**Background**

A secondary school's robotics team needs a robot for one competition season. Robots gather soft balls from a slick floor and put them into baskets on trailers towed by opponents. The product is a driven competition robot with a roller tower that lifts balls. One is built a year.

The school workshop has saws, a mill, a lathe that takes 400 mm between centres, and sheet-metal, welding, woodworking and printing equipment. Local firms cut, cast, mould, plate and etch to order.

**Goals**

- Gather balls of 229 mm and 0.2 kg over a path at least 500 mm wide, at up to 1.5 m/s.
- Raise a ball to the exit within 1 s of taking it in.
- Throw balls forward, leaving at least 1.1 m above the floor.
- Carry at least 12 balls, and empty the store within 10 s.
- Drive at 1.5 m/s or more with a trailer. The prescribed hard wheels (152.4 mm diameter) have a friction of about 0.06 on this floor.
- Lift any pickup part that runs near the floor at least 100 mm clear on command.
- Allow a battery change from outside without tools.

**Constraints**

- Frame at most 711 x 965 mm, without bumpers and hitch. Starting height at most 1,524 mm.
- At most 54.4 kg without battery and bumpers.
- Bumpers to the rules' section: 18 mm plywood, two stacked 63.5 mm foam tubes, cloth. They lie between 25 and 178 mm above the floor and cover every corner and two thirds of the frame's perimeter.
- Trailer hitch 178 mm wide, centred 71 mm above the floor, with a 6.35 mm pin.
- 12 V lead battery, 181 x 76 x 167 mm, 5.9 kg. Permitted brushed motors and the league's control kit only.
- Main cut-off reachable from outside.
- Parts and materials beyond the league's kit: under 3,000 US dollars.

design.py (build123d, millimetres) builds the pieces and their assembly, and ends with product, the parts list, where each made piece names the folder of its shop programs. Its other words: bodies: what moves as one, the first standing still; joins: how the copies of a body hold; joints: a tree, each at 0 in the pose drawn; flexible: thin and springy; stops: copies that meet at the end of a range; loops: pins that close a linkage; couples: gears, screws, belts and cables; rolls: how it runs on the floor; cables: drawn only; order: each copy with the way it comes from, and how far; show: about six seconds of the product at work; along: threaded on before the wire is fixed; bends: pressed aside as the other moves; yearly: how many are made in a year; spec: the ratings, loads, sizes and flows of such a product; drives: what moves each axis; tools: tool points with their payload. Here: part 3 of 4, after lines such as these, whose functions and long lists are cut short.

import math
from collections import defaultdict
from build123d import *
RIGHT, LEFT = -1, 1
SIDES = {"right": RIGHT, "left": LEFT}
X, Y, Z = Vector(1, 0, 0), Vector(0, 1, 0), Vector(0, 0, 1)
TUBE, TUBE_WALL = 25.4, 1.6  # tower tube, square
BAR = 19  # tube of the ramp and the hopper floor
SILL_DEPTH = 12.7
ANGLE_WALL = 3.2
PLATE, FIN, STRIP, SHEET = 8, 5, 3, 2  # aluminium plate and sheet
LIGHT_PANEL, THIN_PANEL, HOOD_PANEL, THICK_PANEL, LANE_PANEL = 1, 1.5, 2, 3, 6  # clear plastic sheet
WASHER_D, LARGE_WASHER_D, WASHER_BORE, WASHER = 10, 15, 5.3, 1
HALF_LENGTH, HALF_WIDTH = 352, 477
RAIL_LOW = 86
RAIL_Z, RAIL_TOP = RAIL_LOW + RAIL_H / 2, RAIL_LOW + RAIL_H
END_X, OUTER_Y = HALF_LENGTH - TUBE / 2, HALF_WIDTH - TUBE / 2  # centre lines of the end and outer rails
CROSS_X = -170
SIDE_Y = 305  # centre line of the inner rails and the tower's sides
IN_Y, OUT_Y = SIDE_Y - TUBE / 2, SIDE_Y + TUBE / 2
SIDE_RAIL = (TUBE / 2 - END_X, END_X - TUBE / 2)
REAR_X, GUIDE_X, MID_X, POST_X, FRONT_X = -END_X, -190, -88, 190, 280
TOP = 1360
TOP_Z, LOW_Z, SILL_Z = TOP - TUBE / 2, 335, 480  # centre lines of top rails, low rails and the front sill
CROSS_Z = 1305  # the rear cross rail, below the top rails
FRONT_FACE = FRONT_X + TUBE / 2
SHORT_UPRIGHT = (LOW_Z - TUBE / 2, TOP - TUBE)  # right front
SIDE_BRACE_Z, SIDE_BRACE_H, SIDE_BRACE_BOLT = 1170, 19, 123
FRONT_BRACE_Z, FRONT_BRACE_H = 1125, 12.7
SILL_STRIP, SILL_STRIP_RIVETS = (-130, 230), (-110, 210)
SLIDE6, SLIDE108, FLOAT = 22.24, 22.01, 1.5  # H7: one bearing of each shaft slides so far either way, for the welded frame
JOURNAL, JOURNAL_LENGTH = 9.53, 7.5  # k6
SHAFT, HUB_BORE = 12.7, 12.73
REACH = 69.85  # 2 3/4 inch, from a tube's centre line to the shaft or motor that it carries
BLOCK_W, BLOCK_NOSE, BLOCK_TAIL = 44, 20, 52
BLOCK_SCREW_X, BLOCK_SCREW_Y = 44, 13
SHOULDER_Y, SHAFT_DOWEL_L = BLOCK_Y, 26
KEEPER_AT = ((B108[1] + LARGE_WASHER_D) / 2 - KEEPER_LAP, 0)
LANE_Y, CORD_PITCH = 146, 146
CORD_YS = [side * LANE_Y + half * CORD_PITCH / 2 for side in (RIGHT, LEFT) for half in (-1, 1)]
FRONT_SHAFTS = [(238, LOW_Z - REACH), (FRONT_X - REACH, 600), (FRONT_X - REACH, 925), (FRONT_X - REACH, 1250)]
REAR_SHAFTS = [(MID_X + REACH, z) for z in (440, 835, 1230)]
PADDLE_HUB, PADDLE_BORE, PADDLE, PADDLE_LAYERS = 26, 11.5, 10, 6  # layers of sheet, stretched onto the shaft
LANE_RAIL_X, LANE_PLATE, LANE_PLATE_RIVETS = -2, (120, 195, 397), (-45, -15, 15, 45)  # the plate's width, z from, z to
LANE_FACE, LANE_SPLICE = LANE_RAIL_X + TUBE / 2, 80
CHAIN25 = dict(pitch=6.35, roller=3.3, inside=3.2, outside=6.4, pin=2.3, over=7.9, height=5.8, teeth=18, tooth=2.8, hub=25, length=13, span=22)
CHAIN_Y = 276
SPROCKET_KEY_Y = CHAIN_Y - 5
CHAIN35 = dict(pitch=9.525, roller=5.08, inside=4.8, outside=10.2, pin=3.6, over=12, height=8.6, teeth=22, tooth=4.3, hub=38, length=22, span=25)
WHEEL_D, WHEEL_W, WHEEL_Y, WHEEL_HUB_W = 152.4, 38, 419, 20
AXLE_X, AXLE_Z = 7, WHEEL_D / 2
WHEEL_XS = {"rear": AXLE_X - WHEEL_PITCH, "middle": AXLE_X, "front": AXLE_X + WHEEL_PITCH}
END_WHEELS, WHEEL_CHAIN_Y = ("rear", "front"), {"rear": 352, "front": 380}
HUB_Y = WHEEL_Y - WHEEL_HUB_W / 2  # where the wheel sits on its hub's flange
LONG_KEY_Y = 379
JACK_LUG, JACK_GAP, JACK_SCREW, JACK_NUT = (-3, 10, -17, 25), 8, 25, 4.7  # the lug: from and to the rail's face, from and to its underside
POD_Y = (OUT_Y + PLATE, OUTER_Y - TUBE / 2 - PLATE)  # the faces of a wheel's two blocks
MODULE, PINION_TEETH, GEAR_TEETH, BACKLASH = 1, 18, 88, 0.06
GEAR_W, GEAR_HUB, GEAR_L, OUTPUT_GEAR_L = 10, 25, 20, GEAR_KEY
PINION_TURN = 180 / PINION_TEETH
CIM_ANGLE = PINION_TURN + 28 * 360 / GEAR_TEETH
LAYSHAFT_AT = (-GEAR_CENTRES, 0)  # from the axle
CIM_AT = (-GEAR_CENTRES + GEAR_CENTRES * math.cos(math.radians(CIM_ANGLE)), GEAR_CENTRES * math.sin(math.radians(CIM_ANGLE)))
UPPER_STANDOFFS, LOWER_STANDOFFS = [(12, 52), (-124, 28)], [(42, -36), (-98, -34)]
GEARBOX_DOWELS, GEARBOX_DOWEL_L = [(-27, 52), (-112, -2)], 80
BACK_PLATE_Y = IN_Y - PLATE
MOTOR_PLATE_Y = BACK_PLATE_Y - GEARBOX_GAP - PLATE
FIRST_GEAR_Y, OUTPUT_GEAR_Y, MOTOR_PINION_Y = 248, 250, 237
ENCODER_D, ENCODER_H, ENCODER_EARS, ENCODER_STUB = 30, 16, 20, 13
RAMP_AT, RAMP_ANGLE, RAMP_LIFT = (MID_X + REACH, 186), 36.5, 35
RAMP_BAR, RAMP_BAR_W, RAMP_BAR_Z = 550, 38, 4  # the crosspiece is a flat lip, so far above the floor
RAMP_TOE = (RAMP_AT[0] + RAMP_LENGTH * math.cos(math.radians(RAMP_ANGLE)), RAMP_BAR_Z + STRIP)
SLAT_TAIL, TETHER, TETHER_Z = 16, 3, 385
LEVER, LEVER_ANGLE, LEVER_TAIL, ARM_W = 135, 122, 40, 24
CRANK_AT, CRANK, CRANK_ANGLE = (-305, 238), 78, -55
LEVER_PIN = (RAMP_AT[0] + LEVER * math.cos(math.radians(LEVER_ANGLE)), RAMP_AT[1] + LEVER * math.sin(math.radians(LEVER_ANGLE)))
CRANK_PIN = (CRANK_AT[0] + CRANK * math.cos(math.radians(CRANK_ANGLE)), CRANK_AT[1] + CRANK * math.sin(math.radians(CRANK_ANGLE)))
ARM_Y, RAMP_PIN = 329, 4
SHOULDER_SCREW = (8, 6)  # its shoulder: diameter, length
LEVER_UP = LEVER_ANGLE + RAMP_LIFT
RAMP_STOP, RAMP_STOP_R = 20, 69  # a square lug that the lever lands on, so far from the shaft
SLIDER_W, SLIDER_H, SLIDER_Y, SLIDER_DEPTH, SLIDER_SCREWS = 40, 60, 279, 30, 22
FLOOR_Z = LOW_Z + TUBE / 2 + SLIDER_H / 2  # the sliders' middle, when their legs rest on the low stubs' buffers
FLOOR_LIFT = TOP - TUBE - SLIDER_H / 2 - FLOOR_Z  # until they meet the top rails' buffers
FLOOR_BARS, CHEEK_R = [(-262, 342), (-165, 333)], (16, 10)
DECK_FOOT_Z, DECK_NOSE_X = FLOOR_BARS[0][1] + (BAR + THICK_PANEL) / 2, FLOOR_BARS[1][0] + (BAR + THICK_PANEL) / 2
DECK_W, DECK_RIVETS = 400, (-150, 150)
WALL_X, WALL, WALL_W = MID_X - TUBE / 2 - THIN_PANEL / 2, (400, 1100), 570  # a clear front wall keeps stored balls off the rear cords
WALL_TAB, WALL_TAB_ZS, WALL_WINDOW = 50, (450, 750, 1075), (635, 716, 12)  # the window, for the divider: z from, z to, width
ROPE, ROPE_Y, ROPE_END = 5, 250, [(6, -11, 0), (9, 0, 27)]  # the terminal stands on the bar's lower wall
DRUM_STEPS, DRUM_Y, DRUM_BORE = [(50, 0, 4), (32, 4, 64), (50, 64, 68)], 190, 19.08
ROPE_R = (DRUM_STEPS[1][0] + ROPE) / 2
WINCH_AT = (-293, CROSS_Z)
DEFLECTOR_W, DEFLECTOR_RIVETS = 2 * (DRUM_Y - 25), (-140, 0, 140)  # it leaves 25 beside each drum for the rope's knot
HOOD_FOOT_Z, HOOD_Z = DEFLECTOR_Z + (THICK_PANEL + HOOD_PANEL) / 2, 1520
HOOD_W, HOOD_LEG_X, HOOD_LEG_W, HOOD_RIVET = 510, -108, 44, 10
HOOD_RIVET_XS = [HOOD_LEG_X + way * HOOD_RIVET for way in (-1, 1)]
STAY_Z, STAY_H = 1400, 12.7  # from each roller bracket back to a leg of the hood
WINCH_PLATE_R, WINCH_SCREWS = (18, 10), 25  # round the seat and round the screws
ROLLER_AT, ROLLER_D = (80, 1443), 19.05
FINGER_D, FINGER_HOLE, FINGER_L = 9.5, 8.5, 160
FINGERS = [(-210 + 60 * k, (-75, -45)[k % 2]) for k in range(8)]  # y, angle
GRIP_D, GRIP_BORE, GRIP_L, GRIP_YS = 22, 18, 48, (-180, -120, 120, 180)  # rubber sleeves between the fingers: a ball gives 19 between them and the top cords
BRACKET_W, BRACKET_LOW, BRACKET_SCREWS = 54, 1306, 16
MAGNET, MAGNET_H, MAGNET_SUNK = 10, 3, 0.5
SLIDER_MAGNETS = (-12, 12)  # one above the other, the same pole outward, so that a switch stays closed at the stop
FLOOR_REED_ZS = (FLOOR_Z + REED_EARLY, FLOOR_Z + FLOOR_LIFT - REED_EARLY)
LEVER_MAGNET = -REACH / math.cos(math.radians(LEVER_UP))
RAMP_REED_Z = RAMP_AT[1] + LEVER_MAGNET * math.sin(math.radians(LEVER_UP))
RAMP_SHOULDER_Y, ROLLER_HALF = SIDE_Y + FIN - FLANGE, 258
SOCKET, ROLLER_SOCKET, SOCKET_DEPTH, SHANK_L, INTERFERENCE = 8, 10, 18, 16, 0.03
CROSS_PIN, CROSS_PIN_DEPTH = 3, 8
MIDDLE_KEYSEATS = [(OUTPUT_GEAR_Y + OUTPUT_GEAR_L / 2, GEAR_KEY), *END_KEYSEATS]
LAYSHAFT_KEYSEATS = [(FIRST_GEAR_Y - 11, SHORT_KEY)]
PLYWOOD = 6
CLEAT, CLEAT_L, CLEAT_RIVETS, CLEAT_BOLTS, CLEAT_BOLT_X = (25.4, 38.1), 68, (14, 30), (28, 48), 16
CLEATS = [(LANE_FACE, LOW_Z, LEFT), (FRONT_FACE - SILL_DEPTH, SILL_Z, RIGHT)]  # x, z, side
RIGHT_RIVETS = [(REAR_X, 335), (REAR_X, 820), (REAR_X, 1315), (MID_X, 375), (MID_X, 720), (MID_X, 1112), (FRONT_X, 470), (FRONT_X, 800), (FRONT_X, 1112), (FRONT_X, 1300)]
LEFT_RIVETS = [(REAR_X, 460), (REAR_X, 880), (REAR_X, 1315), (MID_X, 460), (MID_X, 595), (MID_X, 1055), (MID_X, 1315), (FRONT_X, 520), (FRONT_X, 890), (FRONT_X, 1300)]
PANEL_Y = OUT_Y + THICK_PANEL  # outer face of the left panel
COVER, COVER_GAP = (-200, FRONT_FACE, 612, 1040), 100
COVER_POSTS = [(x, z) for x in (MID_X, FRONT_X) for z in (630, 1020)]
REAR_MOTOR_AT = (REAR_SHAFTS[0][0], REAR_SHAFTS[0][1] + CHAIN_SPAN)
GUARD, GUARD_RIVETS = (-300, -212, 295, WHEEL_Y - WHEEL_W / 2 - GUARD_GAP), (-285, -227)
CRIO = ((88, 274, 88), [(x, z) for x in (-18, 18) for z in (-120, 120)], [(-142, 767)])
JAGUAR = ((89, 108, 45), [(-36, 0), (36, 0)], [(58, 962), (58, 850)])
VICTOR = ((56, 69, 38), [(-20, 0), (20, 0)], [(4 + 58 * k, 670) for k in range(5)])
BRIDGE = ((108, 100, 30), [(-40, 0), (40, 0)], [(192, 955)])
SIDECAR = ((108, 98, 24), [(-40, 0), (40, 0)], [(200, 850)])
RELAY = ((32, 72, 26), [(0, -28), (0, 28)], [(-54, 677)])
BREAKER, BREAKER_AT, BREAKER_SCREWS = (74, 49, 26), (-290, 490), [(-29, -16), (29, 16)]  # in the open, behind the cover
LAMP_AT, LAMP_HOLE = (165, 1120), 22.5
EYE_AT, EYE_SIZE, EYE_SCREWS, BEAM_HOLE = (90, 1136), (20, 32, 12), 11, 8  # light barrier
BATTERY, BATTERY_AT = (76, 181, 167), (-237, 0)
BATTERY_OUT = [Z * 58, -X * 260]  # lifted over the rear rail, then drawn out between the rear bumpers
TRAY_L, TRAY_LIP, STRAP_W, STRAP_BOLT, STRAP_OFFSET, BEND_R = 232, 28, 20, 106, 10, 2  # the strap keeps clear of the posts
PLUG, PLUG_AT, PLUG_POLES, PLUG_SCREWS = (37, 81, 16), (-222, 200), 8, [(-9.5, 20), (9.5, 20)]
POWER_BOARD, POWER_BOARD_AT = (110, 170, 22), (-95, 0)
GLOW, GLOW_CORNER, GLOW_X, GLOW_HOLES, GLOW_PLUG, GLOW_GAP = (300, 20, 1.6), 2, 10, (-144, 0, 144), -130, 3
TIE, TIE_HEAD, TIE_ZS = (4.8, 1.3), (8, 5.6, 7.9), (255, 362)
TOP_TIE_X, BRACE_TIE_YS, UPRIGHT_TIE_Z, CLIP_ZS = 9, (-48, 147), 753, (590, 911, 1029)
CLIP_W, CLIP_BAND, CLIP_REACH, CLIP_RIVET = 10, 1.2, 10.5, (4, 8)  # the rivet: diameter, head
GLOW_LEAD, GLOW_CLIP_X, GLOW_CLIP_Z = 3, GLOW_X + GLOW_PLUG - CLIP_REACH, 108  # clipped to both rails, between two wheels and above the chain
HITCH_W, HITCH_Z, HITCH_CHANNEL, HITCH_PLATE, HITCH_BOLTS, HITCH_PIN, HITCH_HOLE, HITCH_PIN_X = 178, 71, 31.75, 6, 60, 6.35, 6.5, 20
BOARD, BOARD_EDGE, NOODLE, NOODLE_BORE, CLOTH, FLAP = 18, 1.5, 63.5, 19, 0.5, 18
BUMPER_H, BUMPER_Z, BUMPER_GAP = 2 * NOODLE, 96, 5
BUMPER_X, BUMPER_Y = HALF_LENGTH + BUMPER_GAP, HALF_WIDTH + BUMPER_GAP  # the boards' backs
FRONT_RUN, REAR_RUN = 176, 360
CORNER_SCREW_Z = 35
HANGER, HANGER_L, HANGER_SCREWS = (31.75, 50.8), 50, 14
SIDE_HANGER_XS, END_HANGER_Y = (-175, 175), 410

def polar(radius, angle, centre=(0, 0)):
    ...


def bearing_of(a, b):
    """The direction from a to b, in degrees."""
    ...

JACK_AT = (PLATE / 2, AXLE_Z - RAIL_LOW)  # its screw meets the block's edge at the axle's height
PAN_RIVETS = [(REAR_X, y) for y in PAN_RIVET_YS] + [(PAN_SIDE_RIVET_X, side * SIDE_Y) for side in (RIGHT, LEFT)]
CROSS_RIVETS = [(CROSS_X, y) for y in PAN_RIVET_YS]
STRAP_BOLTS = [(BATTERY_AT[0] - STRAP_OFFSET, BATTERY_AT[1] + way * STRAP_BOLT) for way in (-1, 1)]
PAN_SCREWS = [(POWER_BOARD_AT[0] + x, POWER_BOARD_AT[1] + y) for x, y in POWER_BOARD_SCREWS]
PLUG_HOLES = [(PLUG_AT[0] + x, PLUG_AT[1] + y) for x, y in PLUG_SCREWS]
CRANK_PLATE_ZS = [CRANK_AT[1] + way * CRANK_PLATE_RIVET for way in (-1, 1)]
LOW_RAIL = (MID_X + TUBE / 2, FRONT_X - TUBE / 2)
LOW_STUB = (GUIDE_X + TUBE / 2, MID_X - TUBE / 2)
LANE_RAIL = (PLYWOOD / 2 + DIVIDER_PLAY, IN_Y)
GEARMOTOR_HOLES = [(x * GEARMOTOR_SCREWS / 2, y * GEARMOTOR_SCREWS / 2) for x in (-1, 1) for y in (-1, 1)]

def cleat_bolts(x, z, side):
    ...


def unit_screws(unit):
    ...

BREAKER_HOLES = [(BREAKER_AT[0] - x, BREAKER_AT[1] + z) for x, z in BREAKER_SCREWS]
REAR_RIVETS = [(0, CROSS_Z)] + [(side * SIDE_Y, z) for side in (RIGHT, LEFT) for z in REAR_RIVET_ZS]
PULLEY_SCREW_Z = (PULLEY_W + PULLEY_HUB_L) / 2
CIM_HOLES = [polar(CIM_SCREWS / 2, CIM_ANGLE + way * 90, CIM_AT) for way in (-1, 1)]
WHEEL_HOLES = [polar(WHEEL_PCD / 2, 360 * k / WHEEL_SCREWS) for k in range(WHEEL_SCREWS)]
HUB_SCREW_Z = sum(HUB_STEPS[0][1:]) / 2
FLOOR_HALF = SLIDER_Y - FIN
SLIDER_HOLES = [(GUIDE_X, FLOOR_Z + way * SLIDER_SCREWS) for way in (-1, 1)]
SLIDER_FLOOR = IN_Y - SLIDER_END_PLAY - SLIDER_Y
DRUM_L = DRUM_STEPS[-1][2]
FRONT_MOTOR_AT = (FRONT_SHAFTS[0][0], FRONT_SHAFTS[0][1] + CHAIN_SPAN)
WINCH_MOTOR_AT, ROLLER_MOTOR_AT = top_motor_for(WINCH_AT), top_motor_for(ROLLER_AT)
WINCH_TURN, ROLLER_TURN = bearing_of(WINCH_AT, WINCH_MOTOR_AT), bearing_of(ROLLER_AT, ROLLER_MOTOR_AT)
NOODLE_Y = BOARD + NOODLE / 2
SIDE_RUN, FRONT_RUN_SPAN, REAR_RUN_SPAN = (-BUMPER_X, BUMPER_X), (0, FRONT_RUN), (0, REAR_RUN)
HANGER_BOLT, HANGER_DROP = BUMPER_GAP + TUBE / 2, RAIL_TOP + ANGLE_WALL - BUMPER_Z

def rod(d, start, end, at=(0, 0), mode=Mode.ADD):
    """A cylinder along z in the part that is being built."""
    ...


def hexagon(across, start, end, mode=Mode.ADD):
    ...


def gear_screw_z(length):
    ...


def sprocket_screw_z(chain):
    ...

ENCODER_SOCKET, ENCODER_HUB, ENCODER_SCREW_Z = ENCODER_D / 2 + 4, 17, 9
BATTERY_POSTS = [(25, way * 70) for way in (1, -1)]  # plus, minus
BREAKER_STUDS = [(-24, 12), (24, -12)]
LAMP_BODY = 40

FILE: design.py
def make_signal_lamp():
    """The panel's inner face lies on z = 0, the lens on +z."""
    with BuildPart() as lamp:
        rod(30, 0, 26)
        fillet(lamp.edges().group_by(Axis.Z)[-1], 10)
        rod(22, -LAMP_BODY, 0)
    return lamp.part


def make_lamp_nut():
    with BuildPart() as nut:
        hexagon(28, 0, 8)
        rod(22, 0, 8, mode=Mode.SUBTRACT)
    return nut.part


# ---------------------------------------------------------------- where each copy goes, what holds it, and in which order
# Set screws, and screws that clamp metal to tapped metal, take medium threadlocker
# The wheel blocks' screws clamp the bare rail at 1.5 N m on large washers; jack screws bear the chains' pull
# Threadlocker cracks polycarbonate, so screws through plastic go in dry: M5 at 1 N m on a large washer (8 MPa), M3 and M4 at 0.3 N m

PLACES, BODIES = defaultdict(list), defaultdict(list, frame=[])
JOINS, JOINTS, COUPLES, DRIVES, WELDING, ORDER = [], [], [], [], [], []


def fit(piece, place, body="frame"):
    PLACES[piece].append(place)
    BODIES[body].append(f"{piece}-{len(PLACES[piece])}")
    return BODIES[body][-1]


def facing(at, way):
    return Plane(at, z_dir=way).location


def across(at, y, way=LEFT, turn=0):
    """At (x, z) and y: the piece's z points left or right, and its x is turned up from the front."""
    along = polar(1, turn)
    return Plane((at[0], y, at[1]), x_dir=(along[0], 0, along[1]), z_dir=Y * way).location


def upright(at, side, inner, thick, turn=0):
    """A plate that is drawn in x and z, at this distance from the middle on either side."""
    return across(at, max(side * inner, side * (inner + thick)), RIGHT, turn)


def way_of(place, local):
    return (place * Pos(local)).position - place.position


def put(copies, way=None, travel=30):
    step = {"put": [copies] if isinstance(copies, str) else list(copies)}
    return step if way is None else {**step, "from": tuple(way), "travel": travel}


def group(name, steps, *moves):
    """Built aside, then brought in; the moves lead from its place outward."""
    return [{"group": name, "steps": steps}, {"put": ["@" + name], "path": [tuple(move) for move in moves]}]


def fasten(piece, points, way, travel=50, body="frame"):
    """Screws, nuts or rivets that bear at these points and come from way."""
    return put([fit(piece, facing(point, way), body) for point in points], way, travel)


def through_tube(piece, points, way, travel=50):
    """Screws that cross a tube, each in its sleeve."""
    return [fasten("Crush sleeve", points, way, travel), fasten(piece, points, way, travel)]


def on_washers(piece, points, way, travel=50):
    """Screws or nuts, each on a large washer."""
    return [fasten("Large washer", points, way, 10), fasten(piece, [Vector(point) + way * WASHER for point in points], way, travel)]


def points_of(place, spots, z=0):
    return [(place * Pos(*spot, z)).position for spot in spots]


def weld(piece, place, way, *onto):
    """TIG welded; all but the guides is painted afterwards."""
    copy = fit(piece, place)
    JOINS.extend([copy, other, "weld"] for other in onto)
    WELDING.append(put(copy, way if onto else None, 60))
    return copy


def hinge(body, at, y=0, **more):
    JOINTS.append({"name": body, "type": "hinge", "on": "frame", "moves": body, "at": [at[0], y, at[1]], "axis": [0, 1, 0], **more})


def bearing(place, body, shaft, housing, size="FR6"):
    """Without a housing to press into, its outer ring slides in its seat."""
    inner, outer = fit(f"{size} inner ring", place, body), fit(f"{size} outer ring", place)
    JOINS.extend([ring, seat, "press"] for ring, seat in ((inner, shaft), (outer, housing)) if seat)
    return [inner, outer]


def set_screws(hubs, z, body, shaft=SHAFT):
    screws = [fit("Set screw", hub * facing((0, shaft / 2 + 6, z), Y), body) for hub in hubs]
    return put(screws, way_of(hubs[0], Y), 16)


def plate_on(piece, place, way, body, shaft, size="FR6"):
    """A bearing goes onto the shaft's end, then the block or plate onto the bearing."""
    plate, floats = fit(piece, place), piece.startswith("Floating")
    stand_off = FLOAT if floats and size == "FR6" else 0
    return [put(bearing(place * Pos(0, 0, PLATE + stand_off), body, shaft, None if floats else plate, size), way, 60), put(plate, way, 60)]


def journal_in(shaft, at, side, shoulder, body, piece="Journal", turn=0):
    """Gives the journal and the step that presses it in."""
    journal = fit(piece, across(at, side * shoulder, side, turn), body)
    JOINS.append([journal, shaft, "press"])
    return journal, put(journal, Y * side)


def cross_pin(piece, place, body, shaft):
    pin = fit(piece, place * facing((0, 0, 0), Y), body)
    JOINS.append([pin, shaft, "press"])
    return put(pin, way_of(place, Y))


def block_screws(place, z):
    return points_of(place, [(BLOCK_SCREW_X, way * BLOCK_SCREW_Y) for way in (-1, 1)], z)


TUBES = {}


def build_frame():
    rear = weld("Rear rail", Pos(REAR_X, -HALF_WIDTH, RAIL_Z), Z)
    for side in (RIGHT, LEFT):
        inner = TUBES["inner", side] = weld("Inner rail", Pos(SIDE_RAIL[0], side * SIDE_Y, RAIL_Z), Z, rear)
        outer = TUBES["outer", side] = weld("Outer rail", Pos(SIDE_RAIL[0], side * OUTER_Y, RAIL_Z), Z, rear)
        weld("Front rail", Location((END_X, side * IN_Y, RAIL_Z), (0, 0, 90 - 90 * side)), Z, inner, outer)
    weld("Cross rail", Pos(CROSS_X, -IN_Y, RAIL_Z), Z, TUBES["inner", RIGHT], TUBES["inner", LEFT])
    for name, side in SIDES.items():
        y, inner, name = side * SIDE_Y, TUBES["inner", side], name.capitalize()
        back = TUBES["rear", side] = weld(f"{name} rear upright", Pos(REAR_X, y, RAIL_TOP), Z, rear)
        guide = TUBES["guide", side] = weld(f"{name} guide", Pos(GUIDE_X, y, RAIL_TOP), Z, inner)
        middle = TUBES["middle", side] = weld(f"{name} middle upright", Pos(MID_X, y, RAIL_TOP), Z, inner)
        TUBES["stub", side] = weld("Low stub", Pos(LOW_STUB[0], y, LOW_Z), Y * side, guide, middle)
        if side == RIGHT:
            post = weld("Post", Pos(POST_X, y, RAIL_TOP), Z, inner)
            low = weld("Low rail", Pos(LOW_RAIL[0], y, LOW_Z), Z, middle, post)
            front = weld("Right front upright", Pos(FRONT_X, y, SHORT_UPRIGHT[0]), X, low)
            weld("Gusset", upright((LOW_RAIL[1], LOW_Z + TUBE / 2), side, SIDE_Y + FIN, STRIP) * Rot(0, 180, 0) * Pos(0, 0, -STRIP), -Y, low, front)
        else:
            low = weld("Low rail", Pos(LOW_RAIL[0], y, LOW_Z), X, middle)
            front = weld("Left front upright", Pos(FRONT_X, y, RAIL_TOP), X, inner, low)
        TUBES["lane", side] = weld(f"{name} lane rail", Location((LANE_RAIL_X, side * LANE_RAIL[0], LOW_Z), (90 - 90 * side, 0, 0)), Z, low)
        top = weld("Top rail", Location((-HALF_LENGTH, y, TOP_Z), (90 + 90 * side, 0, 0)), Z, back, guide, middle, front)
        weld("Gusset", across((LOW_RAIL[1], TOP - TUBE), side * (SIDE_Y + FIN + STRIP / 2) + STRIP / 2, RIGHT, 180), Y * side, top, front)
        weld("Gusset", across((REAR_X + TUBE / 2, TOP - TUBE), side * (SIDE_Y + FIN + STRIP / 2) - STRIP / 2, LEFT), Y * side, top, back)
        TUBES.update({("low", side): low, ("front", side): front, ("top", side): top})
    weld("Top cross rail", Pos(REAR_X, -IN_Y, CROSS_Z), -X, TUBES["rear", RIGHT], TUBES["rear", LEFT])
    weld("Lane splice", Plane((LANE_FACE - TUBE - STRIP, 0, LOW_Z), x_dir=Y, z_dir=X).location, -X, TUBES["lane", RIGHT], TUBES["lane", LEFT])
    weld("Sill", Pos(FRONT_FACE - SILL_DEPTH / 2, -IN_Y, SILL_Z), X, TUBES["front", RIGHT], TUBES["front", LEFT])


def weld_fins(piece, at, tube_name, toward):
    for side in (RIGHT, LEFT):
        weld(piece, across(polar(REACH - TUBE / 2, toward, at), side * SIDE_Y, side, toward + 180), -Y * side, TUBES[tube_name, side])


def build_pan():
    under = RAIL_LOW - SHEET
    pan, nuts = fit("Pan", Pos(0, 0, under)), fasten("Clinch nut", [(*at, under) for at in STRAP_BOLTS], -Z)
    JOINS.extend([nut, pan, "press"] for nut in nuts["put"])
    ORDER.extend([*group("pan", [put(pan), nuts], -Z * 30), fasten("Pan rivet", [(*at, under) for at in PAN_RIVETS], -Z),
                  fasten("Cross rail rivet", [(*at, under) for at in CROSS_RIVETS], -Z)])


def build_supply():
    under = RAIL_LOW - SHEET
    ORDER.append(put([fit("Power distribution board", Pos(*POWER_BOARD_AT, RAIL_LOW)), fit("Battery plug", Pos(*PLUG_AT, RAIL_LOW))], Z, 150))
    ORDER.extend([fasten("Screw M5x8", [(*at, under) for at in PAN_SCREWS], -Z), fasten("Screw M3x8", [(*at, under) for at in PLUG_HOLES], -Z)])
    ORDER.append(put(fit("Battery tray", Location((*BATTERY_AT, RAIL_LOW), (0, 0, 90))), Z, 100))


def boots_on(unit, place, posts, height, turns):
    boots = [fit("Terminal boot", place * Location((*at, height), (0, 0, turn))) for at, turn in zip(posts, turns)]
    JOINS.extend([boot, unit, "press"] for boot in boots)
    return put(boots, way_of(place, Z), 15)


def fit_battery():
    """It goes into the finished robot, the way it is changed after each match."""
    place = Pos(*BATTERY_AT, RAIL_LOW + SHEET)
    battery = fit("Battery", place)
    ORDER.extend(group("battery", [put(battery), boots_on(battery, place, BATTERY_POSTS, BATTERY[2], (90, 60))], *BATTERY_OUT))
    screws = [fit("Thumb screw", Pos(*at, RAIL_LOW + 2 * SHEET)) for at in STRAP_BOLTS]
    ORDER.extend({"put": step, "path": [tuple(move) for move in BATTERY_OUT]} for step in ([fit("Battery strap", place * Pos(-STRAP_OFFSET, 0, 0))], screws))


def build_hitch():
    hitch = Plane((-HALF_LENGTH, 0, HITCH_Z), x_dir=-Y, z_dir=-X).location
    plate, channel = fit("Hitch plate", hitch), fit("Hitch channel", hitch * Pos(0, 0, HITCH_PLATE))
    pin = fit("Hitch pin", Pos(-HALF_LENGTH - HITCH_PLATE - HITCH_PIN_X, 0, HITCH_Z + HITCH_CHANNEL / 2))
    JOINS.extend([[channel, plate, "weld"], [pin, channel, "snap"]])
    ORDER.append(fasten("Crush sleeve", [(-HALF_LENGTH, way * HITCH_BOLTS, RAIL_Z) for way in (-1, 1)], -X))
    ORDER.extend(group("hitch", [put(plate), put(channel, -X)], -X * 50))
    ORDER.extend([fasten("Screw M5x40", [(-HALF_LENGTH - HITCH_PLATE, way * HITCH_BOLTS, RAIL_Z) for way in (-1, 1)], -X),
                  fasten("Washer M5", [(TUBE - HALF_LENGTH, way * HITCH_BOLTS, RAIL_Z) for way in (-1, 1)], X, 12),
                  fasten("Lock nut M5", [(TUBE - HALF_LENGTH + WASHER, way * HITCH_BOLTS, RAIL_Z) for way in (-1, 1)], X, 12), put(pin, Z, 45)])


def encoder(place, body):
    way, screw = way_of(place, Z), fit("Encoder set screw", place * facing((0, -JOURNAL / 2 - 4, ENCODER_SCREW_Z), -Y), body)
    return [put([fit("Encoder housing", place), fit("Encoder disc", place, body)], way), fasten("Screw M3x8", points_of(place, [(-ENCODER_EARS, 0), (ENCODER_EARS, 0)], 3), way, 20),
            put(screw, way_of(place, -Y), 14)]


def wheel_set(piece, at, side, body, chains):
    """An axle with its sprockets, hub, wheel and outer bearing block."""
    out, axle_place, hub_place = Y * side, across(at, 0, side), across(at, side * HUB_Y, side)
    axle = fit(piece, axle_place, body)
    steps = [put(axle), put(fit("Long key", axle_place * Pos(0, 0, LONG_KEY_Y), body), X)]
    places = [across(at, side * WHEEL_CHAIN_Y[chain], -side) for chain in chains]
    sprockets = [fit("Wheel sprocket", place, body) for place in places]
    steps += [put(sprockets, out, 130), set_screws(places, sprocket_screw_z(CHAIN35), body)]
    steps += [put(fit("Wheel hub", hub_place, body), out, 80), set_screws([hub_place], HUB_SCREW_Z, body), put(fit("Wheel", hub_place, body), out, 60),
              fasten("Wheel screw", points_of(hub_place, WHEEL_HOLES, WHEEL_HUB_W), out, body=body)]
    block = across(at, side * (POD_Y[1] + PLATE), -side, 90)
    hinge(body, at, side * WHEEL_Y)
    return axle, sprockets, steps + plate_on("Floating block", block, out, body, axle), on_washers("Screw M5x35", block_screws(block, -TUBE), out)


def jack(x, side, rail_name, face, away):
    """A screw with a jam nut, in a lug on the rail, that pushes an end wheel's block out against its chain."""
    inward = X if x < AXLE_X else -X
    middle, along = Vector(x, side * face, RAIL_LOW) + inward * (BLOCK_W / 2 + JACK_GAP + PLATE / 2), away.cross(Z)
    weld("Jack lug", Plane(middle - along * PLATE / 2, x_dir=away, z_dir=along).location, away, TUBES[rail_name, side])
    hole = middle + away * JACK_AT[0] + Z * JACK_AT[1]
    screw = fit("Jack screw", facing(hole + inward * (JACK_SCREW - JACK_GAP - PLATE / 2), inward))
    return group(screw.lower(), [put(screw), fasten("Jack nut", [hole + inward * (PLATE / 2 + JACK_NUT)], -inward, 25)], inward * 25)


def clip_on(size, rivet, at, out, toward):
    """A clip is riveted to the face that looks out; its eye lies toward one side."""
    return [put(fit(size, Plane(at, x_dir=toward, z_dir=out).location), out), fasten(rivet, [Vector(at) + out * 2 * CLIP_BAND], out, 20)]

def build_drive(name, side):
    out, body, axle_at = Y * side, f"{name} drive", (AXLE_X, AXLE_Z)
    on_plate = lambda spot: (AXLE_X + spot[0], AXLE_Z + spot[1])
    point = lambda spot, y: (AXLE_X + spot[0], side * y, AXLE_Z + spot[1])
    lay_at, lay_body, cim_at, cim_body = on_plate(LAYSHAFT_AT), f"{name} layshaft", on_plate(CIM_AT), f"{name} motor"
    axle, middle_sprockets, steps, outer_screws = wheel_set("Middle axle", axle_at, side, body, END_WHEELS)

    back, front = fit("Gearbox back plate", upright(axle_at, side, BACK_PLATE_Y, PLATE)), fit("Gearbox motor plate", upright(axle_at, side, MOTOR_PLATE_Y, PLATE))
    lay_place, first_place = across(lay_at, 0, side, PINION_TURN), across(lay_at, side * FIRST_GEAR_Y, -side, PINION_TURN)
    layshaft, output_place = fit("Layshaft", lay_place, lay_body), across(axle_at, side * OUTPUT_GEAR_Y, side)
    output_gear, first_gear = fit("Output gear", output_place, body), fit("Gear", first_place, lay_body)
    steps += group(f"{name} back plate", [put(back), put(bearing(across(axle_at, side * BACK_PLATE_Y, -side), body, axle, back, "FR8"), -out),
                                          put(bearing(across(lay_at, side * BACK_PLATE_Y, -side), lay_body, layshaft, back), -out)], -out * 100)
    steps += [put(fit("Gear key", across(axle_at, 0, side) * Pos(0, 0, MIDDLE_KEYSEATS[0][0]), body), X), put(output_gear, -out, 90), set_screws([output_place], gear_screw_z(OUTPUT_GEAR_L), body)]
    steps += group(lay_body, [put(layshaft), put(fit("Short key", lay_place * Pos(0, 0, LAYSHAFT_KEYSEATS[0][0]), lay_body), way_of(lay_place, X)),
                              put(first_gear, -out, 40), set_screws([first_place], gear_screw_z(GEAR_L), lay_body)], -out * 100)
    standoffs = UPPER_STANDOFFS + LOWER_STANDOFFS
    steps += [put([fit("Gearbox standoff", facing(point(spot, BACK_PLATE_Y), -out)) for spot in standoffs], -out), fasten("Screw M5x16", [point(spot, IN_Y) for spot in LOWER_STANDOFFS], out, 25)]
    dowels = fasten("Gearbox dowel", [point(spot, IN_Y) for spot in GEARBOX_DOWELS], -out)
    JOINS.extend([dowel, back, "press"] for dowel in dowels["put"])
    steps.append(dowels)

    cim_turn = CIM_ANGLE + 180 + PINION_TURN
    stator, rotor = fit("Drive motor", across(cim_at, side * MOTOR_PLATE_Y, side, CIM_ANGLE)), fit("Drive motor rotor", across(cim_at, side * MOTOR_PLATE_Y, side, cim_turn), cim_body)
    pinion = fit("Motor pinion", across(cim_at, side * MOTOR_PINION_Y, side, cim_turn), cim_body)
    JOINS.append([pinion, rotor, "press"])
    seat = side * (MOTOR_PLATE_Y + PLATE)
    steps += [put(bearing(across(axle_at, seat, side), body, axle, None), -out), put(bearing(across(lay_at, seat, side), lay_body, layshaft, None), -out)]
    steps += group(f"{name} motor plate", [put(front), put([stator, rotor], -out, 45), fasten("Screw M5x16", [point(spot, MOTOR_PLATE_Y + PLATE) for spot in CIM_HOLES], out), put(pinion, out)], -out * 60)
    steps += [fasten("Screw M5x16", [point(spot, MOTOR_PLATE_Y) for spot in standoffs], -out)]
    steps += encoder(across(axle_at, side * MOTOR_PLATE_Y, -side, 90 * side), body)
    ORDER.extend(group(f"{name} gearbox", steps, -Z * 170) + through_tube("Screw M5x45", [point(spot, OUT_Y) for spot in UPPER_STANDOFFS], out) + outer_screws)
    hinge(lay_body, lay_at, side * FIRST_GEAR_Y)
    hinge(cim_body, cim_at, side * MOTOR_PLATE_Y)
    COUPLES.extend([{"follows": lay_body, "drive": body, "ratio": -GEAR_TEETH / PINION_TEETH, "between": [layshaft, output_gear]},
                    {"follows": cim_body, "drive": lay_body, "ratio": -GEAR_TEETH / PINION_TEETH, "between": [pinion, first_gear]}])
    DRIVES.append({"joint": body, "by": [stator, rotor], "rated": 10, "peak": 50, "speed": 1330})

    for end, middle_sprocket in zip(END_WHEELS, middle_sprockets):
        at, wheel_body = (WHEEL_XS[end], AXLE_Z), f"{name} {end} wheel"
        end_axle, (sprocket,), steps, outer_screws = wheel_set("End axle", at, side, wheel_body, [end])
        block = across(at, side * OUT_Y, side, 90)
        ORDER.extend(group(wheel_body, steps + plate_on("Bearing block", block, -out, wheel_body, end_axle), -Z * 170) + outer_screws + on_washers("Screw M5x35", block_screws(block, -TUBE), -out, 36))
        chain = fit("Wheel chain", across(axle_at, side * WHEEL_CHAIN_Y[end], LEFT, bearing_of(axle_at, at)))
        ORDER.extend([{"put": [chain], "in_place": "opened"}, *jack(at[0], side, "inner", OUT_Y, out), *jack(at[0], side, "outer", OUTER_Y - TUBE / 2, -out)])
        COUPLES.append({"follows": wheel_body, "drive": body, "between": [sprocket, middle_sprocket], "belt": chain})

    guard = fit("Chain guard", Location((sum(GUARD[:2]) / 2, side * SIDE_Y, RAIL_TOP), (0, 0, 90 - 90 * side)))
    ORDER.extend([put(guard, Z), fasten("Guard rivet", [(x, side * SIDE_Y, RAIL_TOP + THICK_PANEL) for x in GUARD_RIVETS], Z)])
    spots = [(GLOW_X + x, side * OUTER_Y) for x in GLOW_HOLES]
    ORDER.extend([fasten("Board spacer", [(*spot, RAIL_LOW) for spot in spots], -Z), put(fit("Underglow board", Location((GLOW_X, side * OUTER_Y, RAIL_LOW - GLOW_GAP), (180, 0, 0))), -Z),
                  fasten("Screw M3x8", [(*spot, RAIL_LOW - GLOW_GAP - GLOW[2]) for spot in spots], -Z)])
    for at, face in (((GLOW_CLIP_X, side * (OUTER_Y - TUBE / 2), GLOW_CLIP_Z), -out), ((GLOW_CLIP_X, side * SIDE_Y, RAIL_TOP), Z)):
        ORDER.extend(clip_on("Clip 3", "Rail clip rivet", at, face, X))


def driven_sprocket(at, turn, body):
    """Keyed to the left end of a shaft. Gives the sprocket and its steps."""
    place = across(at, CHAIN_Y, RIGHT, turn)
    sprocket = fit("Sprocket", place, body)
    key = fit("Short key", across(at, SPROCKET_KEY_Y, LEFT, turn), body)
    return sprocket, [put(key, way_of(place, X)), put(sprocket, Y, 50), set_screws([place], sprocket_screw_z(CHAIN25), body)]


def chain_drive(piece, body, shaft_at, sprocket, motor_at, tube_name, tab_turn, leads_turn):
    """A gearmotor outboard on the left, and its chain to a shaft. Gives the motor's two parts."""
    motor_body, turn, face = f"{body} motor", bearing_of(shaft_at, motor_at), SIDE_Y + FIN
    weld("Upright motor tab" if abs(turn - tab_turn) < 45 else "Motor tab", across(motor_at, SIDE_Y, LEFT, tab_turn), Y, TUBES[tube_name, LEFT])
    place, own_place = across(motor_at, face, RIGHT, leads_turn), across(motor_at, CHAIN_Y, LEFT, turn)
    motor = [fit(piece, place), fit(piece + " shaft", across(motor_at, face, RIGHT, turn), motor_body)]
    own, chain = fit("Sprocket", own_place, motor_body), fit("Chain", across(shaft_at, CHAIN_Y, LEFT, turn))
    ORDER.extend([put(motor, Y, 50), fasten("Screw M5x12", points_of(place, GEARMOTOR_HOLES, FIN), -Y, 120), put(own, -Y), set_screws([own_place], sprocket_screw_z(CHAIN25), motor_body),
                  {"put": [chain], "in_place": "opened"}])
    hinge(motor_body, motor_at, CHAIN_Y)
    COUPLES.append({"follows": motor_body, "drive": body, "between": [own, sprocket], "belt": chain})
    return motor


def kept_block_on(place, body, dowel):
    """The bearing is shut in between the block's lip and a washer; then block and bearing are pressed onto the dowel, by the inner ring."""
    block = fit("Conveyor block", place)
    rings = bearing(place * Pos(0, 0, PLATE), body, dowel, block, "108")
    return group(block.lower(), [put(block), put(rings, -Y), *on_washers("Screw M5x8", points_of(place, [KEEPER_AT], PLATE), -Y)], Y * 60)


def conveyor_shaft(piece, body, at, fin_piece, tube_name, toward, *moves, paddle_ys=()):
    """Gives its first pulley, and its sprocket if it has one. Each pulley's low rim looks into its lane."""
    driven = piece == "Drive shaft"
    turn = 90 if driven else 20 * len(PLACES["Pulley"]) / len(CORD_YS)
    weld_fins(fin_piece, at, tube_name, toward)
    shaft = fit(piece, across(at, 0, LEFT, turn), body)
    places = [across(at, y, way, turn + 90 - 90 * way) for y, way in zip(CORD_YS, (RIGHT, LEFT, RIGHT, LEFT))]
    pulleys = [fit("Pulley", place, body) for place in places]
    paddles = [fit("Paddle", across(at, y), body) for y in paddle_ys]
    JOINS.extend([paddle, shaft, "press"] for paddle in paddles)
    threaded = sorted(zip([*CORD_YS, *paddle_ys], pulleys + paddles), reverse=True)
    steps, sprocket, screws = [put(shaft), *(put(copy, -Y, y + SIDE_Y + 20) for y, copy in threaded), set_screws(places, PULLEY_SCREW_Z, body)], None, []
    if driven:
        sprocket, more = driven_sprocket(at, turn, body)
        steps += more
    for side in (RIGHT, LEFT):
        block = across(at, side * SIDE_Y, -side, toward)
        dowel, pressing = journal_in(shaft, at, side, SHOULDER_Y - SOCKET_DEPTH, body, "Shaft dowel")
        steps += [pressing, *(kept_block_on(block, body, dowel) if side == LEFT else plate_on("Floating conveyor block", block, -Y, body, dowel, "108"))]
        screws.append(fasten("Screw M5x12", block_screws(block, -FIN), Y * side))
    ORDER.extend(group(body, steps, *moves) + screws)
    hinge(body, at)
    return pulleys[0], sprocket


def finish_conveyor(name, shafts, first, tube_name, toward, motor):
    """The idlers above the driven shaft, the drive and the cords."""
    body, (pulley, sprocket), idlers = f"{name} conveyor", first, {}
    for k, at in enumerate(shafts[1:], 2):
        piece = "Top shaft" if at == shafts[-1] else "Idler shaft"
        idlers[f"{name} shaft {k}"] = conveyor_shaft(piece, f"{name} shaft {k}", at, "Long fin", tube_name, toward, X * polar(-40, toward)[0] + Z * 20, -Y * 650)[0]
    DRIVES.append({"joint": body, "by": chain_drive("Gearmotor 36", body, shafts[0], sprocket, *motor), "rated": 3, "peak": 13, "speed": 3200})
    cords = [fit(f"{name.capitalize()} cord", across(shafts[0], y, RIGHT)) for y in CORD_YS]
    ORDER.append({"put": cords, "in_place": "threaded"})  # and fused into loops on a hot blade
    COUPLES.extend({"follows": idler, "drive": body, "between": [own, pulley], "belt": cords[0]} for idler, own in idlers.items())


def build_divider():
    divider = fit("Divider", across((0, 0), PLYWOOD / 2, RIGHT))
    ORDER.append({"put": [divider], "path": [(-8, 0, 0), (0, 0, 1350)]})
    for x, z, side in CLEATS:
        bolts = cleat_bolts(x, z, side)
        ORDER.extend([put(fit("Cleat", Location((x, side * PLYWOOD / 2, z), (0, 0, 90 - 90 * side))), X * side),
                      fasten("Cleat rivet", [(x + side * ANGLE_WALL, side * (PLYWOOD / 2 + y), z) for y in CLEAT_RIVETS], X * side),
                      fasten("Screw M5x16", [(bx, -side * PLYWOOD / 2, bz) for bx, bz in bolts], -Y * side),
                      fasten("Lock nut M5", [(bx, side * (PLYWOOD / 2 + ANGLE_WALL), bz) for bx, bz in bolts], Y * side)])


def build_lanes():
    for side in (RIGHT, LEFT):
        plate = fit("Lane plate", Plane((LANE_FACE, side * LANE_Y, 0), x_dir=Y, z_dir=X).location)
        ORDER.extend([put(plate, X), fasten("Lane rivet", [(LANE_FACE + LANE_PANEL, side * LANE_Y + y, LOW_Z) for y in LANE_PLATE_RIVETS], X)])


def reed_switch(at, way, tube_copy):
    switch = fit("Reed switch", facing(at, way))
    JOINS.append([switch, tube_copy, "glue"])
    ORDER.append(put(switch, way))


def build_ramp():
    weld_fins("Short fin", RAMP_AT, "middle", 180)
    slope = Location((RAMP_AT[0], 0, RAMP_AT[1]), (0, RAMP_ANGLE, 0))
    crosspiece = fit("Ramp crosspiece", Pos(RAMP_TOE[0], 0, RAMP_BAR_Z), "ramp")
    slats = [fit("Ramp slat", slope * Pos(-SLAT_TAIL, y, 0), "ramp") for y in CORD_YS]
    shaft = fit("Ramp shaft", across(RAMP_AT, 0, LEFT, -RAMP_ANGLE), "ramp")
    pins = [fit("Slat pin", slope * Pos(0, y, 0), "ramp") for y in CORD_YS]
    JOINS.extend([[slat, crosspiece, "weld"] for slat in slats] + [[pin, shaft, "press"] for pin in pins])
    journal, pressing = journal_in(shaft, RAMP_AT, LEFT, RAMP_SHOULDER_Y, "ramp")
    ORDER.extend(group("ramp", [put(crosspiece), put(slats, Z)], X * 450))
    ORDER.append(put(fit("Ramp spacer", across(RAMP_AT, CORD_YS[0] - BAR / 2, RIGHT), "ramp"), Z))
    ORDER.extend(group("ramp shaft", [put(shaft), pressing], -Y * 700) + [put(pins, way_of(slope, Z), 25)])
    for side, piece, seat, size in ((RIGHT, "Lever block", shaft, "FR8"), (LEFT, "Bearing block", journal, "FR6")):
        block = across(RAMP_AT, side * (SIDE_Y + FIN + PLATE), -side, 180)
        ORDER.extend(plate_on(piece, block, Y * side, "ramp", seat, size) + [fasten("Screw M5x12", block_screws(block, PLATE + FIN), -Y * side, 120)])

    lever_place, crank_place = across(RAMP_AT, -ARM_Y, RIGHT, LEVER_ANGLE), across(CRANK_AT, -ARM_Y, RIGHT, CRANK_ANGLE)
    lever, magnet = fit("Lever", lever_place, "ramp"), fit("Magnet", lever_place * Pos(LEVER_MAGNET, 0, 0), "ramp")
    JOINS.append([magnet, lever, "glue"])
    ORDER.extend([*group("lever", [put(lever), put(magnet, Y)], -Y * 30), cross_pin("Lever pin", lever_place * Pos(0, 0, PLATE / 2), "ramp", shaft)])
    x, z = polar(ARM_W / 2, LEVER_UP + 90, polar(RAMP_STOP_R, LEVER_UP, RAMP_AT))
    under = polar(1, LEVER_UP + 90)
    stop = weld("Ramp stop", Plane((x, -OUT_Y, z), x_dir=-Y, z_dir=(under[0], 0, under[1])).location, -Y, TUBES["middle", RIGHT])
    reed_switch((MID_X, -IN_Y, RAMP_REED_Z), Y, TUBES["middle", RIGHT])
    plate_place = across(CRANK_AT, -OUT_Y, RIGHT)
    motor = [fit("Gearmotor 256", plate_place * Rot(0, 0, 90)), fit("Gearmotor 256 shaft", across(CRANK_AT, -OUT_Y, RIGHT, CRANK_ANGLE), "crank")]
    ORDER.extend(group("ramp motor", [put(fit("Crank plate", plate_place)), put(motor, Y, 50), fasten("Screw M5x12", points_of(plate_place, GEARMOTOR_HOLES, FIN), -Y)], -Y * 300))
    ORDER.extend([fasten("Plate rivet", [(x, -OUT_Y - FIN, z) for x in (REAR_X, GUIDE_X) for z in CRANK_PLATE_ZS], -Y), put(fit("Crank", crank_place, "crank"), -Y, 40),
                  put(fit("Crank set screw", crank_place * facing((0, SHAFT / 2 + 5, PLATE / 2), Y), "crank"), way_of(crank_place, Y), 16)])
    link_y = -ARM_Y - PLATE
    ORDER.extend([put(fit("Link", across(CRANK_PIN, link_y - (SHOULDER_SCREW[1] - FIN) / 2, RIGHT, bearing_of(CRANK_PIN, LEVER_PIN)), "link"), -Y),
                  put([fit("Shoulder screw", across(at, link_y, RIGHT), body) for at, body in ((CRANK_PIN, "crank"), (LEVER_PIN, "ramp"))], -Y)])
    hinge("ramp", RAMP_AT, axis=[0, -1, 0], range=[0, RAMP_LIFT])
    hinge("crank", CRANK_AT, -ARM_Y)
    hinge("link", CRANK_PIN, link_y, on="crank")
    DRIVES.append({"joint": "ramp", "by": motor, "rated": 10, "peak": 35, "speed": 200})  # at the ramp, through crank, link and lever
    return [{"joint": "ramp", "at": RAMP_LIFT, "between": [lever, stop]}]


def between_top_rails(piece, body, at, turn, steps, journals, screws):
    """Closes a shaft with its two plates, lowers it between the top rails and screws it to them."""
    for side, journal, plate in zip((RIGHT, LEFT), journals, (piece, f"Floating {piece.lower()}")):
        steps += plate_on(plate, across(at, side * IN_Y, -side, turn), Y * side, body, journal)
    hinge(body, at)
    return [step for side in (RIGHT, LEFT) for step in through_tube("Screw M5x35", [(at[0] + way * screws, side * OUT_Y, TOP_Z) for way in (-1, 1)], Y * side)]


def stubs_in(shaft, at, turn, body, right_stub):
    """Gives the two stubs of a 19 bar, and the steps that press them in and pin the driven one."""
    stubs, pressing = zip(*(journal_in(shaft, at, side, ROLLER_HALF, body, piece, turn) for side, piece in ((RIGHT, right_stub), (LEFT, "Drive stub"))))
    return stubs, [put(shaft), *pressing, cross_pin("Stub pin", across(at, ROLLER_HALF - CROSS_PIN_DEPTH, LEFT, turn), body, shaft)]


def build_hopper():
    ORDER.append({"put": [fit("Hopper wall", Plane((WALL_X, 0, 0), x_dir=Z, z_dir=X).location)], "path": [(-35, 0, 0), (0, 0, 1000)]})
    ORDER.extend(fasten("Panel rivet", [(MID_X, side * (IN_Y - THIN_PANEL), z) for z in WALL_TAB_ZS], -Y * side) for side in (RIGHT, LEFT))
    for z in FLOOR_REED_ZS:
        reed_switch((GUIDE_X, OUT_Y, z), Y, TUBES["guide", LEFT])
    front, back = GUIDE_X + TUBE / 2, GUIDE_X - TUBE / 2
    for side in (RIGHT, LEFT):
        for x, z, turn, held in ((front, LOW_Z + TUBE / 2, (0, 0, 0), "stub"), (front, TOP - TUBE, (180, 0, 0), "top"), (back, TOP - TUBE, (0, 180, 0), "top")):
            place = Location((x, side * SIDE_Y, z), turn)
            buffer = fit("Floor buffer", place)
            JOINS.append([buffer, TUBES[held, side], "glue"])
            ORDER.append(put(buffer, way_of(place, Z)))

    body = "hopper floor"
    places = {side: across((GUIDE_X, FLOOR_Z), side * SLIDER_Y, side, 90 - 90 * side) for side in (RIGHT, LEFT)}
    right, left = (fit("Slider", place, body) for place in places.values())
    magnets = [fit("Magnet", places[LEFT] * Pos(0, y, SLIDER_FLOOR - MAGNET_SUNK - MAGNET_H), body) for y in SLIDER_MAGNETS]
    JOINS.extend([magnet, left, "press"] for magnet in magnets)
    ORDER.extend([put(right, Y), *group("left slider", [put(left), put(magnets, Y)], -Y * 30)])
    screws = [fasten("Screw M5x16", [(x, side * FLOOR_HALF, z) for x, z in SLIDER_HOLES], -Y * side, 60, body) for side in (RIGHT, LEFT)]
    bars = [fit("Floor bar", Location((x, -FLOOR_HALF, z), (0, turn, 0)), body) for (x, z), turn in zip(FLOOR_BARS, (0, 90))]
    deck = [put(fit("Deck", Rot(0, 0, -90), body), X + Z), fasten("Wall rivet", [(FLOOR_BARS[0][0], y, DECK_FOOT_Z + THICK_PANEL / 2) for y in DECK_RIVETS], Z, 70, body),
            fasten("Wall rivet", [(DECK_NOSE_X + THICK_PANEL / 2, y, FLOOR_BARS[1][1]) for y in DECK_RIVETS], X, body=body)]
    cheeks = [fit("Floor cheek", upright((0, 0), side, FLOOR_HALF, FIN), body) for side in (RIGHT, LEFT)]
    JOINS.extend([bar, cheek, "weld"] for bar in bars for cheek in cheeks)
    ends = [Vector(FLOOR_BARS[0][0], side * ROPE_Y, FLOOR_BARS[0][1] - BAR / 2) for side in (RIGHT, LEFT)]
    ORDER.extend(group(body, [put(cheeks[0]), put(bars, Y), put(cheeks[1], Y), fasten("Rope terminal", [end + Z * TUBE_WALL for end in ends], Z, body=body),
                              fasten("Lock nut M6", ends, -Z, body=body), *deck], Z * 1100) + screws)
    JOINTS.append({"name": body, "type": "slide", "on": "frame", "moves": body, "at": [GUIDE_X, 0, FLOOR_Z], "axis": [0, 0, 1], "range": [0, FLOOR_LIFT]})

    shaft = fit("Winch shaft", across(WINCH_AT, 0, LEFT, WINCH_TURN), "winch")
    stubs, steps = stubs_in(shaft, WINCH_AT, WINCH_TURN, "winch", "Idle stub")
    for side in (RIGHT, LEFT):
        place = across(WINCH_AT, side * DRUM_Y, side, WINCH_TURN)
        steps += [put(fit("Drum", place, "winch"), Y * side, 110), set_screws([place], DRUM_L / 2, "winch", ROLLER_D)]
    sprocket, more = driven_sprocket(WINCH_AT, WINCH_TURN, "winch")
    steps += more
    screws = between_top_rails("Winch plate", "winch", WINCH_AT, 90, steps, stubs, WINCH_SCREWS)
    ORDER.extend(group("winch", steps, Z * 150) + screws)
    COUPLES.append({"follows": "winch", "drive": body, "ratio": -math.degrees(1 / ROPE_R), "cable": True})  # the winch drives: its drums wind the floor up on two ropes
    DRIVES.append({"joint": body, "by": chain_drive("Gearmotor 36", "winch", WINCH_AT, sprocket, WINCH_MOTOR_AT, "top", 90, -90), "rated": 160, "peak": 700, "speed": 1000})
    return [{"joint": body, "at": at, "between": ["Slider-1", stop]} for at, stop in ((0, "Floor buffer-1"), (FLOOR_LIFT, "Floor buffer-2"))]


def build_roller():
    body = "top roller"
    roller = fit("Roller", across(ROLLER_AT, 0, LEFT, ROLLER_TURN), body)
    stubs, steps = stubs_in(roller, ROLLER_AT, ROLLER_TURN, body, "Encoder stub")
    for y in sorted(GRIP_YS, key=abs):
        sleeve = fit("Roller sleeve", across(ROLLER_AT, y), body)
        JOINS.append([sleeve, roller, "press"])
        steps.append(put(sleeve, Y * math.copysign(1, y), SIDE_Y + GRIP_L - abs(y)))
    for y, angle in FINGERS:
        way = way_of(across(ROLLER_AT, y, LEFT, angle), X)
        finger = fit("Finger", facing((ROLLER_AT[0], y, ROLLER_AT[1]), way), body)
        JOINS.append([finger, roller, "press"])
        steps.append(put(finger, way, FINGER_L))
    sprocket, more = driven_sprocket(ROLLER_AT, ROLLER_TURN, body)
    steps += more
    screws = between_top_rails("Roller bracket", body, ROLLER_AT, -90, steps, stubs, BRACKET_SCREWS)
    ORDER.extend(group(body, steps + encoder(across(ROLLER_AT, -IN_Y, RIGHT, 90), body), Z * 200) + screws)
    DRIVES.append({"joint": body, "by": chain_drive("Gearmotor 16", body, ROLLER_AT, sprocket, ROLLER_MOTOR_AT, "top", 90, -90), "rated": 1.3, "peak": 6, "speed": 7200})


def build_hood():
    ORDER.extend([{"put": [fit("Deflector", Rot(0, 0, -90))], "path": [(100, 0, 0), (0, 0, 280)]}, put(fit("Hood", Rot(0, 0, -90)), Z, 220),
                  fasten("Plate rivet", [(REAR_X, y, HOOD_FOOT_Z + HOOD_PANEL / 2) for y in DEFLECTOR_RIVETS], Z)])
    for side in (RIGHT, LEFT):
        out, inside = Y * side, side * (IN_Y - HOOD_PANEL)
        ORDER.extend([fasten("Hood rivet", [(x, inside, TOP_Z) for x in HOOD_RIVET_XS], -out), put(fit("Hood stay", upright((0, STAY_Z), side, IN_Y, STRIP)), X, 250),
                      fasten("Screw M5x10", [(ROLLER_AT[0], side * (IN_Y + STRIP), STAY_Z)], out), fasten("Stay rivet", [(HOOD_LEG_X, inside, STAY_Z)], -out)])


def on_panel(at):
    return across(at, PANEL_Y, LEFT, 180)


def build_panels():
    for name, side in SIDES.items():
        thick, rivets = (LIGHT_PANEL, RIGHT_RIVETS) if side == RIGHT else (THICK_PANEL, LEFT_RIVETS)
        out, face = Y * side, OUT_Y + thick
        steps = [put(fit(f"{name.capitalize()} panel", upright((0, 0), side, OUT_Y, thick))), put(fit("Side brace", upright((0, SIDE_BRACE_Z), side, face, STRIP)), out),
                 put(fit("Light barrier", across(EYE_AT, side * (face + STRIP), side)), out),
                 fasten("Screw M3x10", [(EYE_AT[0], side * OUT_Y, EYE_AT[1] + way * EYE_SCREWS) for way in (-1, 1)], -out),
                 fasten("Screw M5x16", [(SIDE_BRACE_BOLT, side * (face + STRIP), SIDE_BRACE_Z)], out), *on_washers("Lock nut M5", [(SIDE_BRACE_BOLT, side * OUT_Y, SIDE_BRACE_Z)], -out)]
        if side == LEFT:
            for piece, unit in (("cRIO", CRIO), ("Jaguar", JAGUAR), ("Victor", VICTOR), ("Wireless bridge", BRIDGE), ("Digital sidecar", SIDECAR), ("Relay", RELAY)):
                steps += [put([fit(piece, on_panel(at)) for at in unit[2]], Y), fasten("Screw M4x10", [(x, OUT_Y, z) for x, z in unit_screws(unit)], -Y)]
            steps += [put(fit("Signal lamp", across(LAMP_AT, OUT_Y, RIGHT)), -Y, 50), put(fit("Lamp nut", across(LAMP_AT, PANEL_Y)), Y, 50)]
            breaker = fit("Main breaker", on_panel(BREAKER_AT))
            steps += [put(breaker, Y), *on_washers("Screw M5x12", [(x, OUT_Y, z) for x, z in BREAKER_HOLES], -Y), boots_on(breaker, on_panel(BREAKER_AT), BREAKER_STUDS, BREAKER[2], (-90, -90))]
        ORDER.extend(group(f"{name} panel", steps, out * 150))
        ORDER.extend([fasten("Right panel rivet" if side == RIGHT else "Wall rivet", [(x, side * face, z) for x, z in rivets], out),
                      fasten(f"{name.capitalize()} brace rivet", [(x, side * (face + STRIP), SIDE_BRACE_Z) for x in (MID_X, FRONT_X)], out)])
    cover_y = OUT_Y + COVER_GAP
    ORDER.extend([fasten("Cover standoff", [(x, OUT_Y, z) for x, z in COVER_POSTS], Y), *through_tube("Screw M5x35", [(x, IN_Y, z) for x, z in COVER_POSTS], -Y, 42),
                  put(fit("Cover", upright((0, 0), LEFT, cover_y, THIN_PANEL)), Y), *on_washers("Screw M5x12", [(x, cover_y + THIN_PANEL, z) for x, z in COVER_POSTS], Y)])
    back = -HALF_LENGTH - THIN_PANEL
    ORDER.extend([put(fit("Rear panel", Plane((back, 0, 0), x_dir=Y, z_dir=X).location), -X), fasten("Panel rivet", [(back, y, z) for y, z in REAR_RIVETS], -X)])
    for piece, z, rivets in (("Front brace", FRONT_BRACE_Z, (-SIDE_Y, SIDE_Y)), ("Sill strip", SILL_Z, SILL_STRIP_RIVETS)):
        ORDER.extend([put(fit(piece, Plane((FRONT_FACE, 0, z), x_dir=Y, z_dir=X).location), X), fasten("Wall rivet", [(FRONT_FACE + STRIP, y, z) for y in rivets], X)])


def tie_loom():
    for z in CLIP_ZS:
        ORDER.extend(clip_on("Clip 5", "Clip rivet", (FRONT_FACE, SIDE_Y, z), X, Y))
    ties = [(fit("Cable tie", Pos(0, 0, z)), TUBES["middle", LEFT]) for z in TIE_ZS]
    ties += [(fit("Lead tie", Plane((TOP_TIE_X, -SIDE_Y, TOP_Z), x_dir=Y, z_dir=X).location), TUBES["top", RIGHT]),
             (fit("Lead tie", Location((FRONT_X, SIDE_Y, UPRIGHT_TIE_Z), (0, 0, 180))), TUBES["front", LEFT])]
    ties += [(fit("Brace tie", Plane((FRONT_FACE + STRIP, y, FRONT_BRACE_Z), x_dir=Z, z_dir=-Y).location), "Front brace-1") for y in BRACE_TIE_YS]
    JOINS.extend([tie, held, "tie"] for tie, held in ties)  # each closes on its own ratchet
    ORDER.append({"put": [tie for tie, _ in ties], "in_place": "tied"})


def build_bumper(name, side):
    """A side run with a short front and a long rear return, hooked over the rails as one."""
    out = Y * side
    runs = [("Side", Vector(0, side * BUMPER_Y, BUMPER_Z), X * side, out, SIDE_RUN, [Vector(x, side * BUMPER_Y) for x in SIDE_HANGER_XS])]
    runs += [(run, Vector(way * BUMPER_X, side * (BUMPER_Y - length), BUMPER_Z), out, X * way, (0, length), [Vector(way * BUMPER_X, side * END_HANGER_Y)])
             for run, way, length in (("Front", 1, FRONT_RUN), ("Rear", -1, REAR_RUN))]
    boards, padding, bolts = [], [], []
    for run, origin, along, outward, span, hangers in runs:
        place = Plane(origin, x_dir=along, z_dir=along.cross(outward)).location
        board = fit(f"{run} board", place)
        boards.append(put(board, -out if span[0] == 0 else None))
        if span[0] == 0:
            boards.append(fasten("Corner screw", points_of(place * Pos(span[1] + BOARD, BOARD / 2), [(0, 0)], -CORNER_SCREW_Z) + points_of(place * Pos(span[1] + BOARD, BOARD / 2), [(0, 0)], CORNER_SCREW_Z), out))
        for spot in hangers:
            hanger = Plane(spot + Z * (RAIL_TOP + ANGLE_WALL), x_dir=-outward, z_dir=outward.cross(Z)).location
            boards += [put(fit("Hanger", hanger), -outward), fasten("Hanger screw", [(hanger * Pos(ANGLE_WALL, HANGER_DROP, way * HANGER_SCREWS)).position for way in (-1, 1)], -outward)]
            bolts.append((hanger * Pos(HANGER_BOLT, 0, 0)).position)
        padding += [put(fit(f"{run} foam", place * Pos(0, NOODLE_Y, way * NOODLE / 2)), outward, 80) for way in (-1, 1)]
        cloth = fit(f"{run} cloth", place)
        padding.append({"put": [cloth], "in_place": "wound"})  # wrapped once round and stapled
        count = 2 * round((span[1] - span[0]) / 260)
        staples = [place * Plane((span[0] + 30 + k * (span[1] - span[0] - 60) / (count - 1), -0.6 * CLOTH, way * (BUMPER_H / 2 - 12)), x_dir=X, z_dir=-Y).location for k in range(count) for way in (-1, 1)]
        padding.append(put([fit("Staple", staple) for staple in staples], -outward, 12))
        if span[0] == 0:
            end = fit("End cloth", place * Plane.YZ.offset(-CLOTH).location)
            JOINS.append([end, cloth, "sew"])
            padding.append(put(end, -out))
    ORDER.extend(group(f"{name} bumper", boards + padding, Z * 150, out * 450))
    ORDER.extend([fasten("Bumper bolt", bolts, Z, 70), fasten("Lock nut M6", [(bolt.X, bolt.Y, RAIL_LOW) for bolt in bolts], -Z)])


build_frame()
build_pan()
for side_name, side_sign in SIDES.items():
    build_drive(side_name, side_sign)
build_hitch()
build_supply()
PADDLE_YS = [side * LANE_Y + PADDLE * (k - PADDLE_LAYERS / 2) for side in (RIGHT, LEFT) for k in range(PADDLE_LAYERS)]
intake_shaft = conveyor_shaft("Drive shaft", "front conveyor", FRONT_SHAFTS[0], "Short fin", "low", 90, -Z * 45, -Y * 30, X * 260, paddle_ys=PADDLE_YS)
rear_shaft = conveyor_shaft("Drive shaft", "rear conveyor", REAR_SHAFTS[0], "Long fin", "middle", 180, X * 40, -Y * 650)
build_divider()
build_lanes()
STOPS = build_ramp()
finish_conveyor("front", FRONT_SHAFTS, intake_shaft, "front", 0, (FRONT_MOTOR_AT, "low", 90, 90))
finish_conveyor("rear", REAR_SHAFTS, rear_shaft, "middle", 180, (REAR_MOTOR_AT, "middle", 0, 0))
STOPS += build_hopper()
build_roller()
build_hood()
build_panels()
tie_loom()
for side_name, side_sign in SIDES.items():
    build_bumper(side_name, side_sign)
fit_battery()


# ---------------------------------------------------------------- wiring
# Rails
#   12 V, 120 A: battery > plug > main breaker (the hard stop) > power distribution board, 6 AWG
#   12 V, 40 A: board > each Jaguar > a drive motor, 10 AWG
#   12 V, 30 A: board > four Victors > rear conveyor, winch, roller and front conveyor motor, 12 AWG
#   12 V, 20 A: board > Victor > ramp motor, 12 AWG
#   12 V, 20 A: board > digital sidecar, and board > relay, 18 AWG
#   12 V, 1 A (the relay's own blade fuse): relay > both underglow boards, 24 AWG
#   24 V, 1.5 A: board > cRIO;  12 V, 2 A regulated: board > wireless bridge
# Signals
#   wireless bridge > cRIO by Ethernet; the field's stop and the watchdog reach the drives this way
#   cRIO > digital sidecar by ribbon
#   sidecar PWM 1 to 7 > Jaguars and Victors; relay 1 > underglow relay; lamp output > signal lamp
#   sidecar digital inputs, 5 V < both drive encoders, the roller's encoder, the Hall encoders of ramp and winch, the light barrier, three reed switches
#   at power-up the floor creeps down and the ramp up, each to its reed switch, which zeroes its encoder; the floor's two switches cut the winch to a creep
#   (it brakes in 40 from full speed), and the lower one stops it before the ropes go slack
#   if a floor switch is still open 40 from its end, the encoder's count stops the winch; the creep down at power-up, 100 a second, ends after 2 s
#   if the lower switch is closed already at power-up, the floor first creeps up until it opens, for 1 s at most: the zero is where it closes
CABLES = []
PLUS, MINUS, SIGNAL, ORANGE = "#b3222a rubber", "black rubber", "white rubber", "orange rubber"
LAYER_Y = PANEL_Y + 66  # the wires cross the control units at this level, under the cover
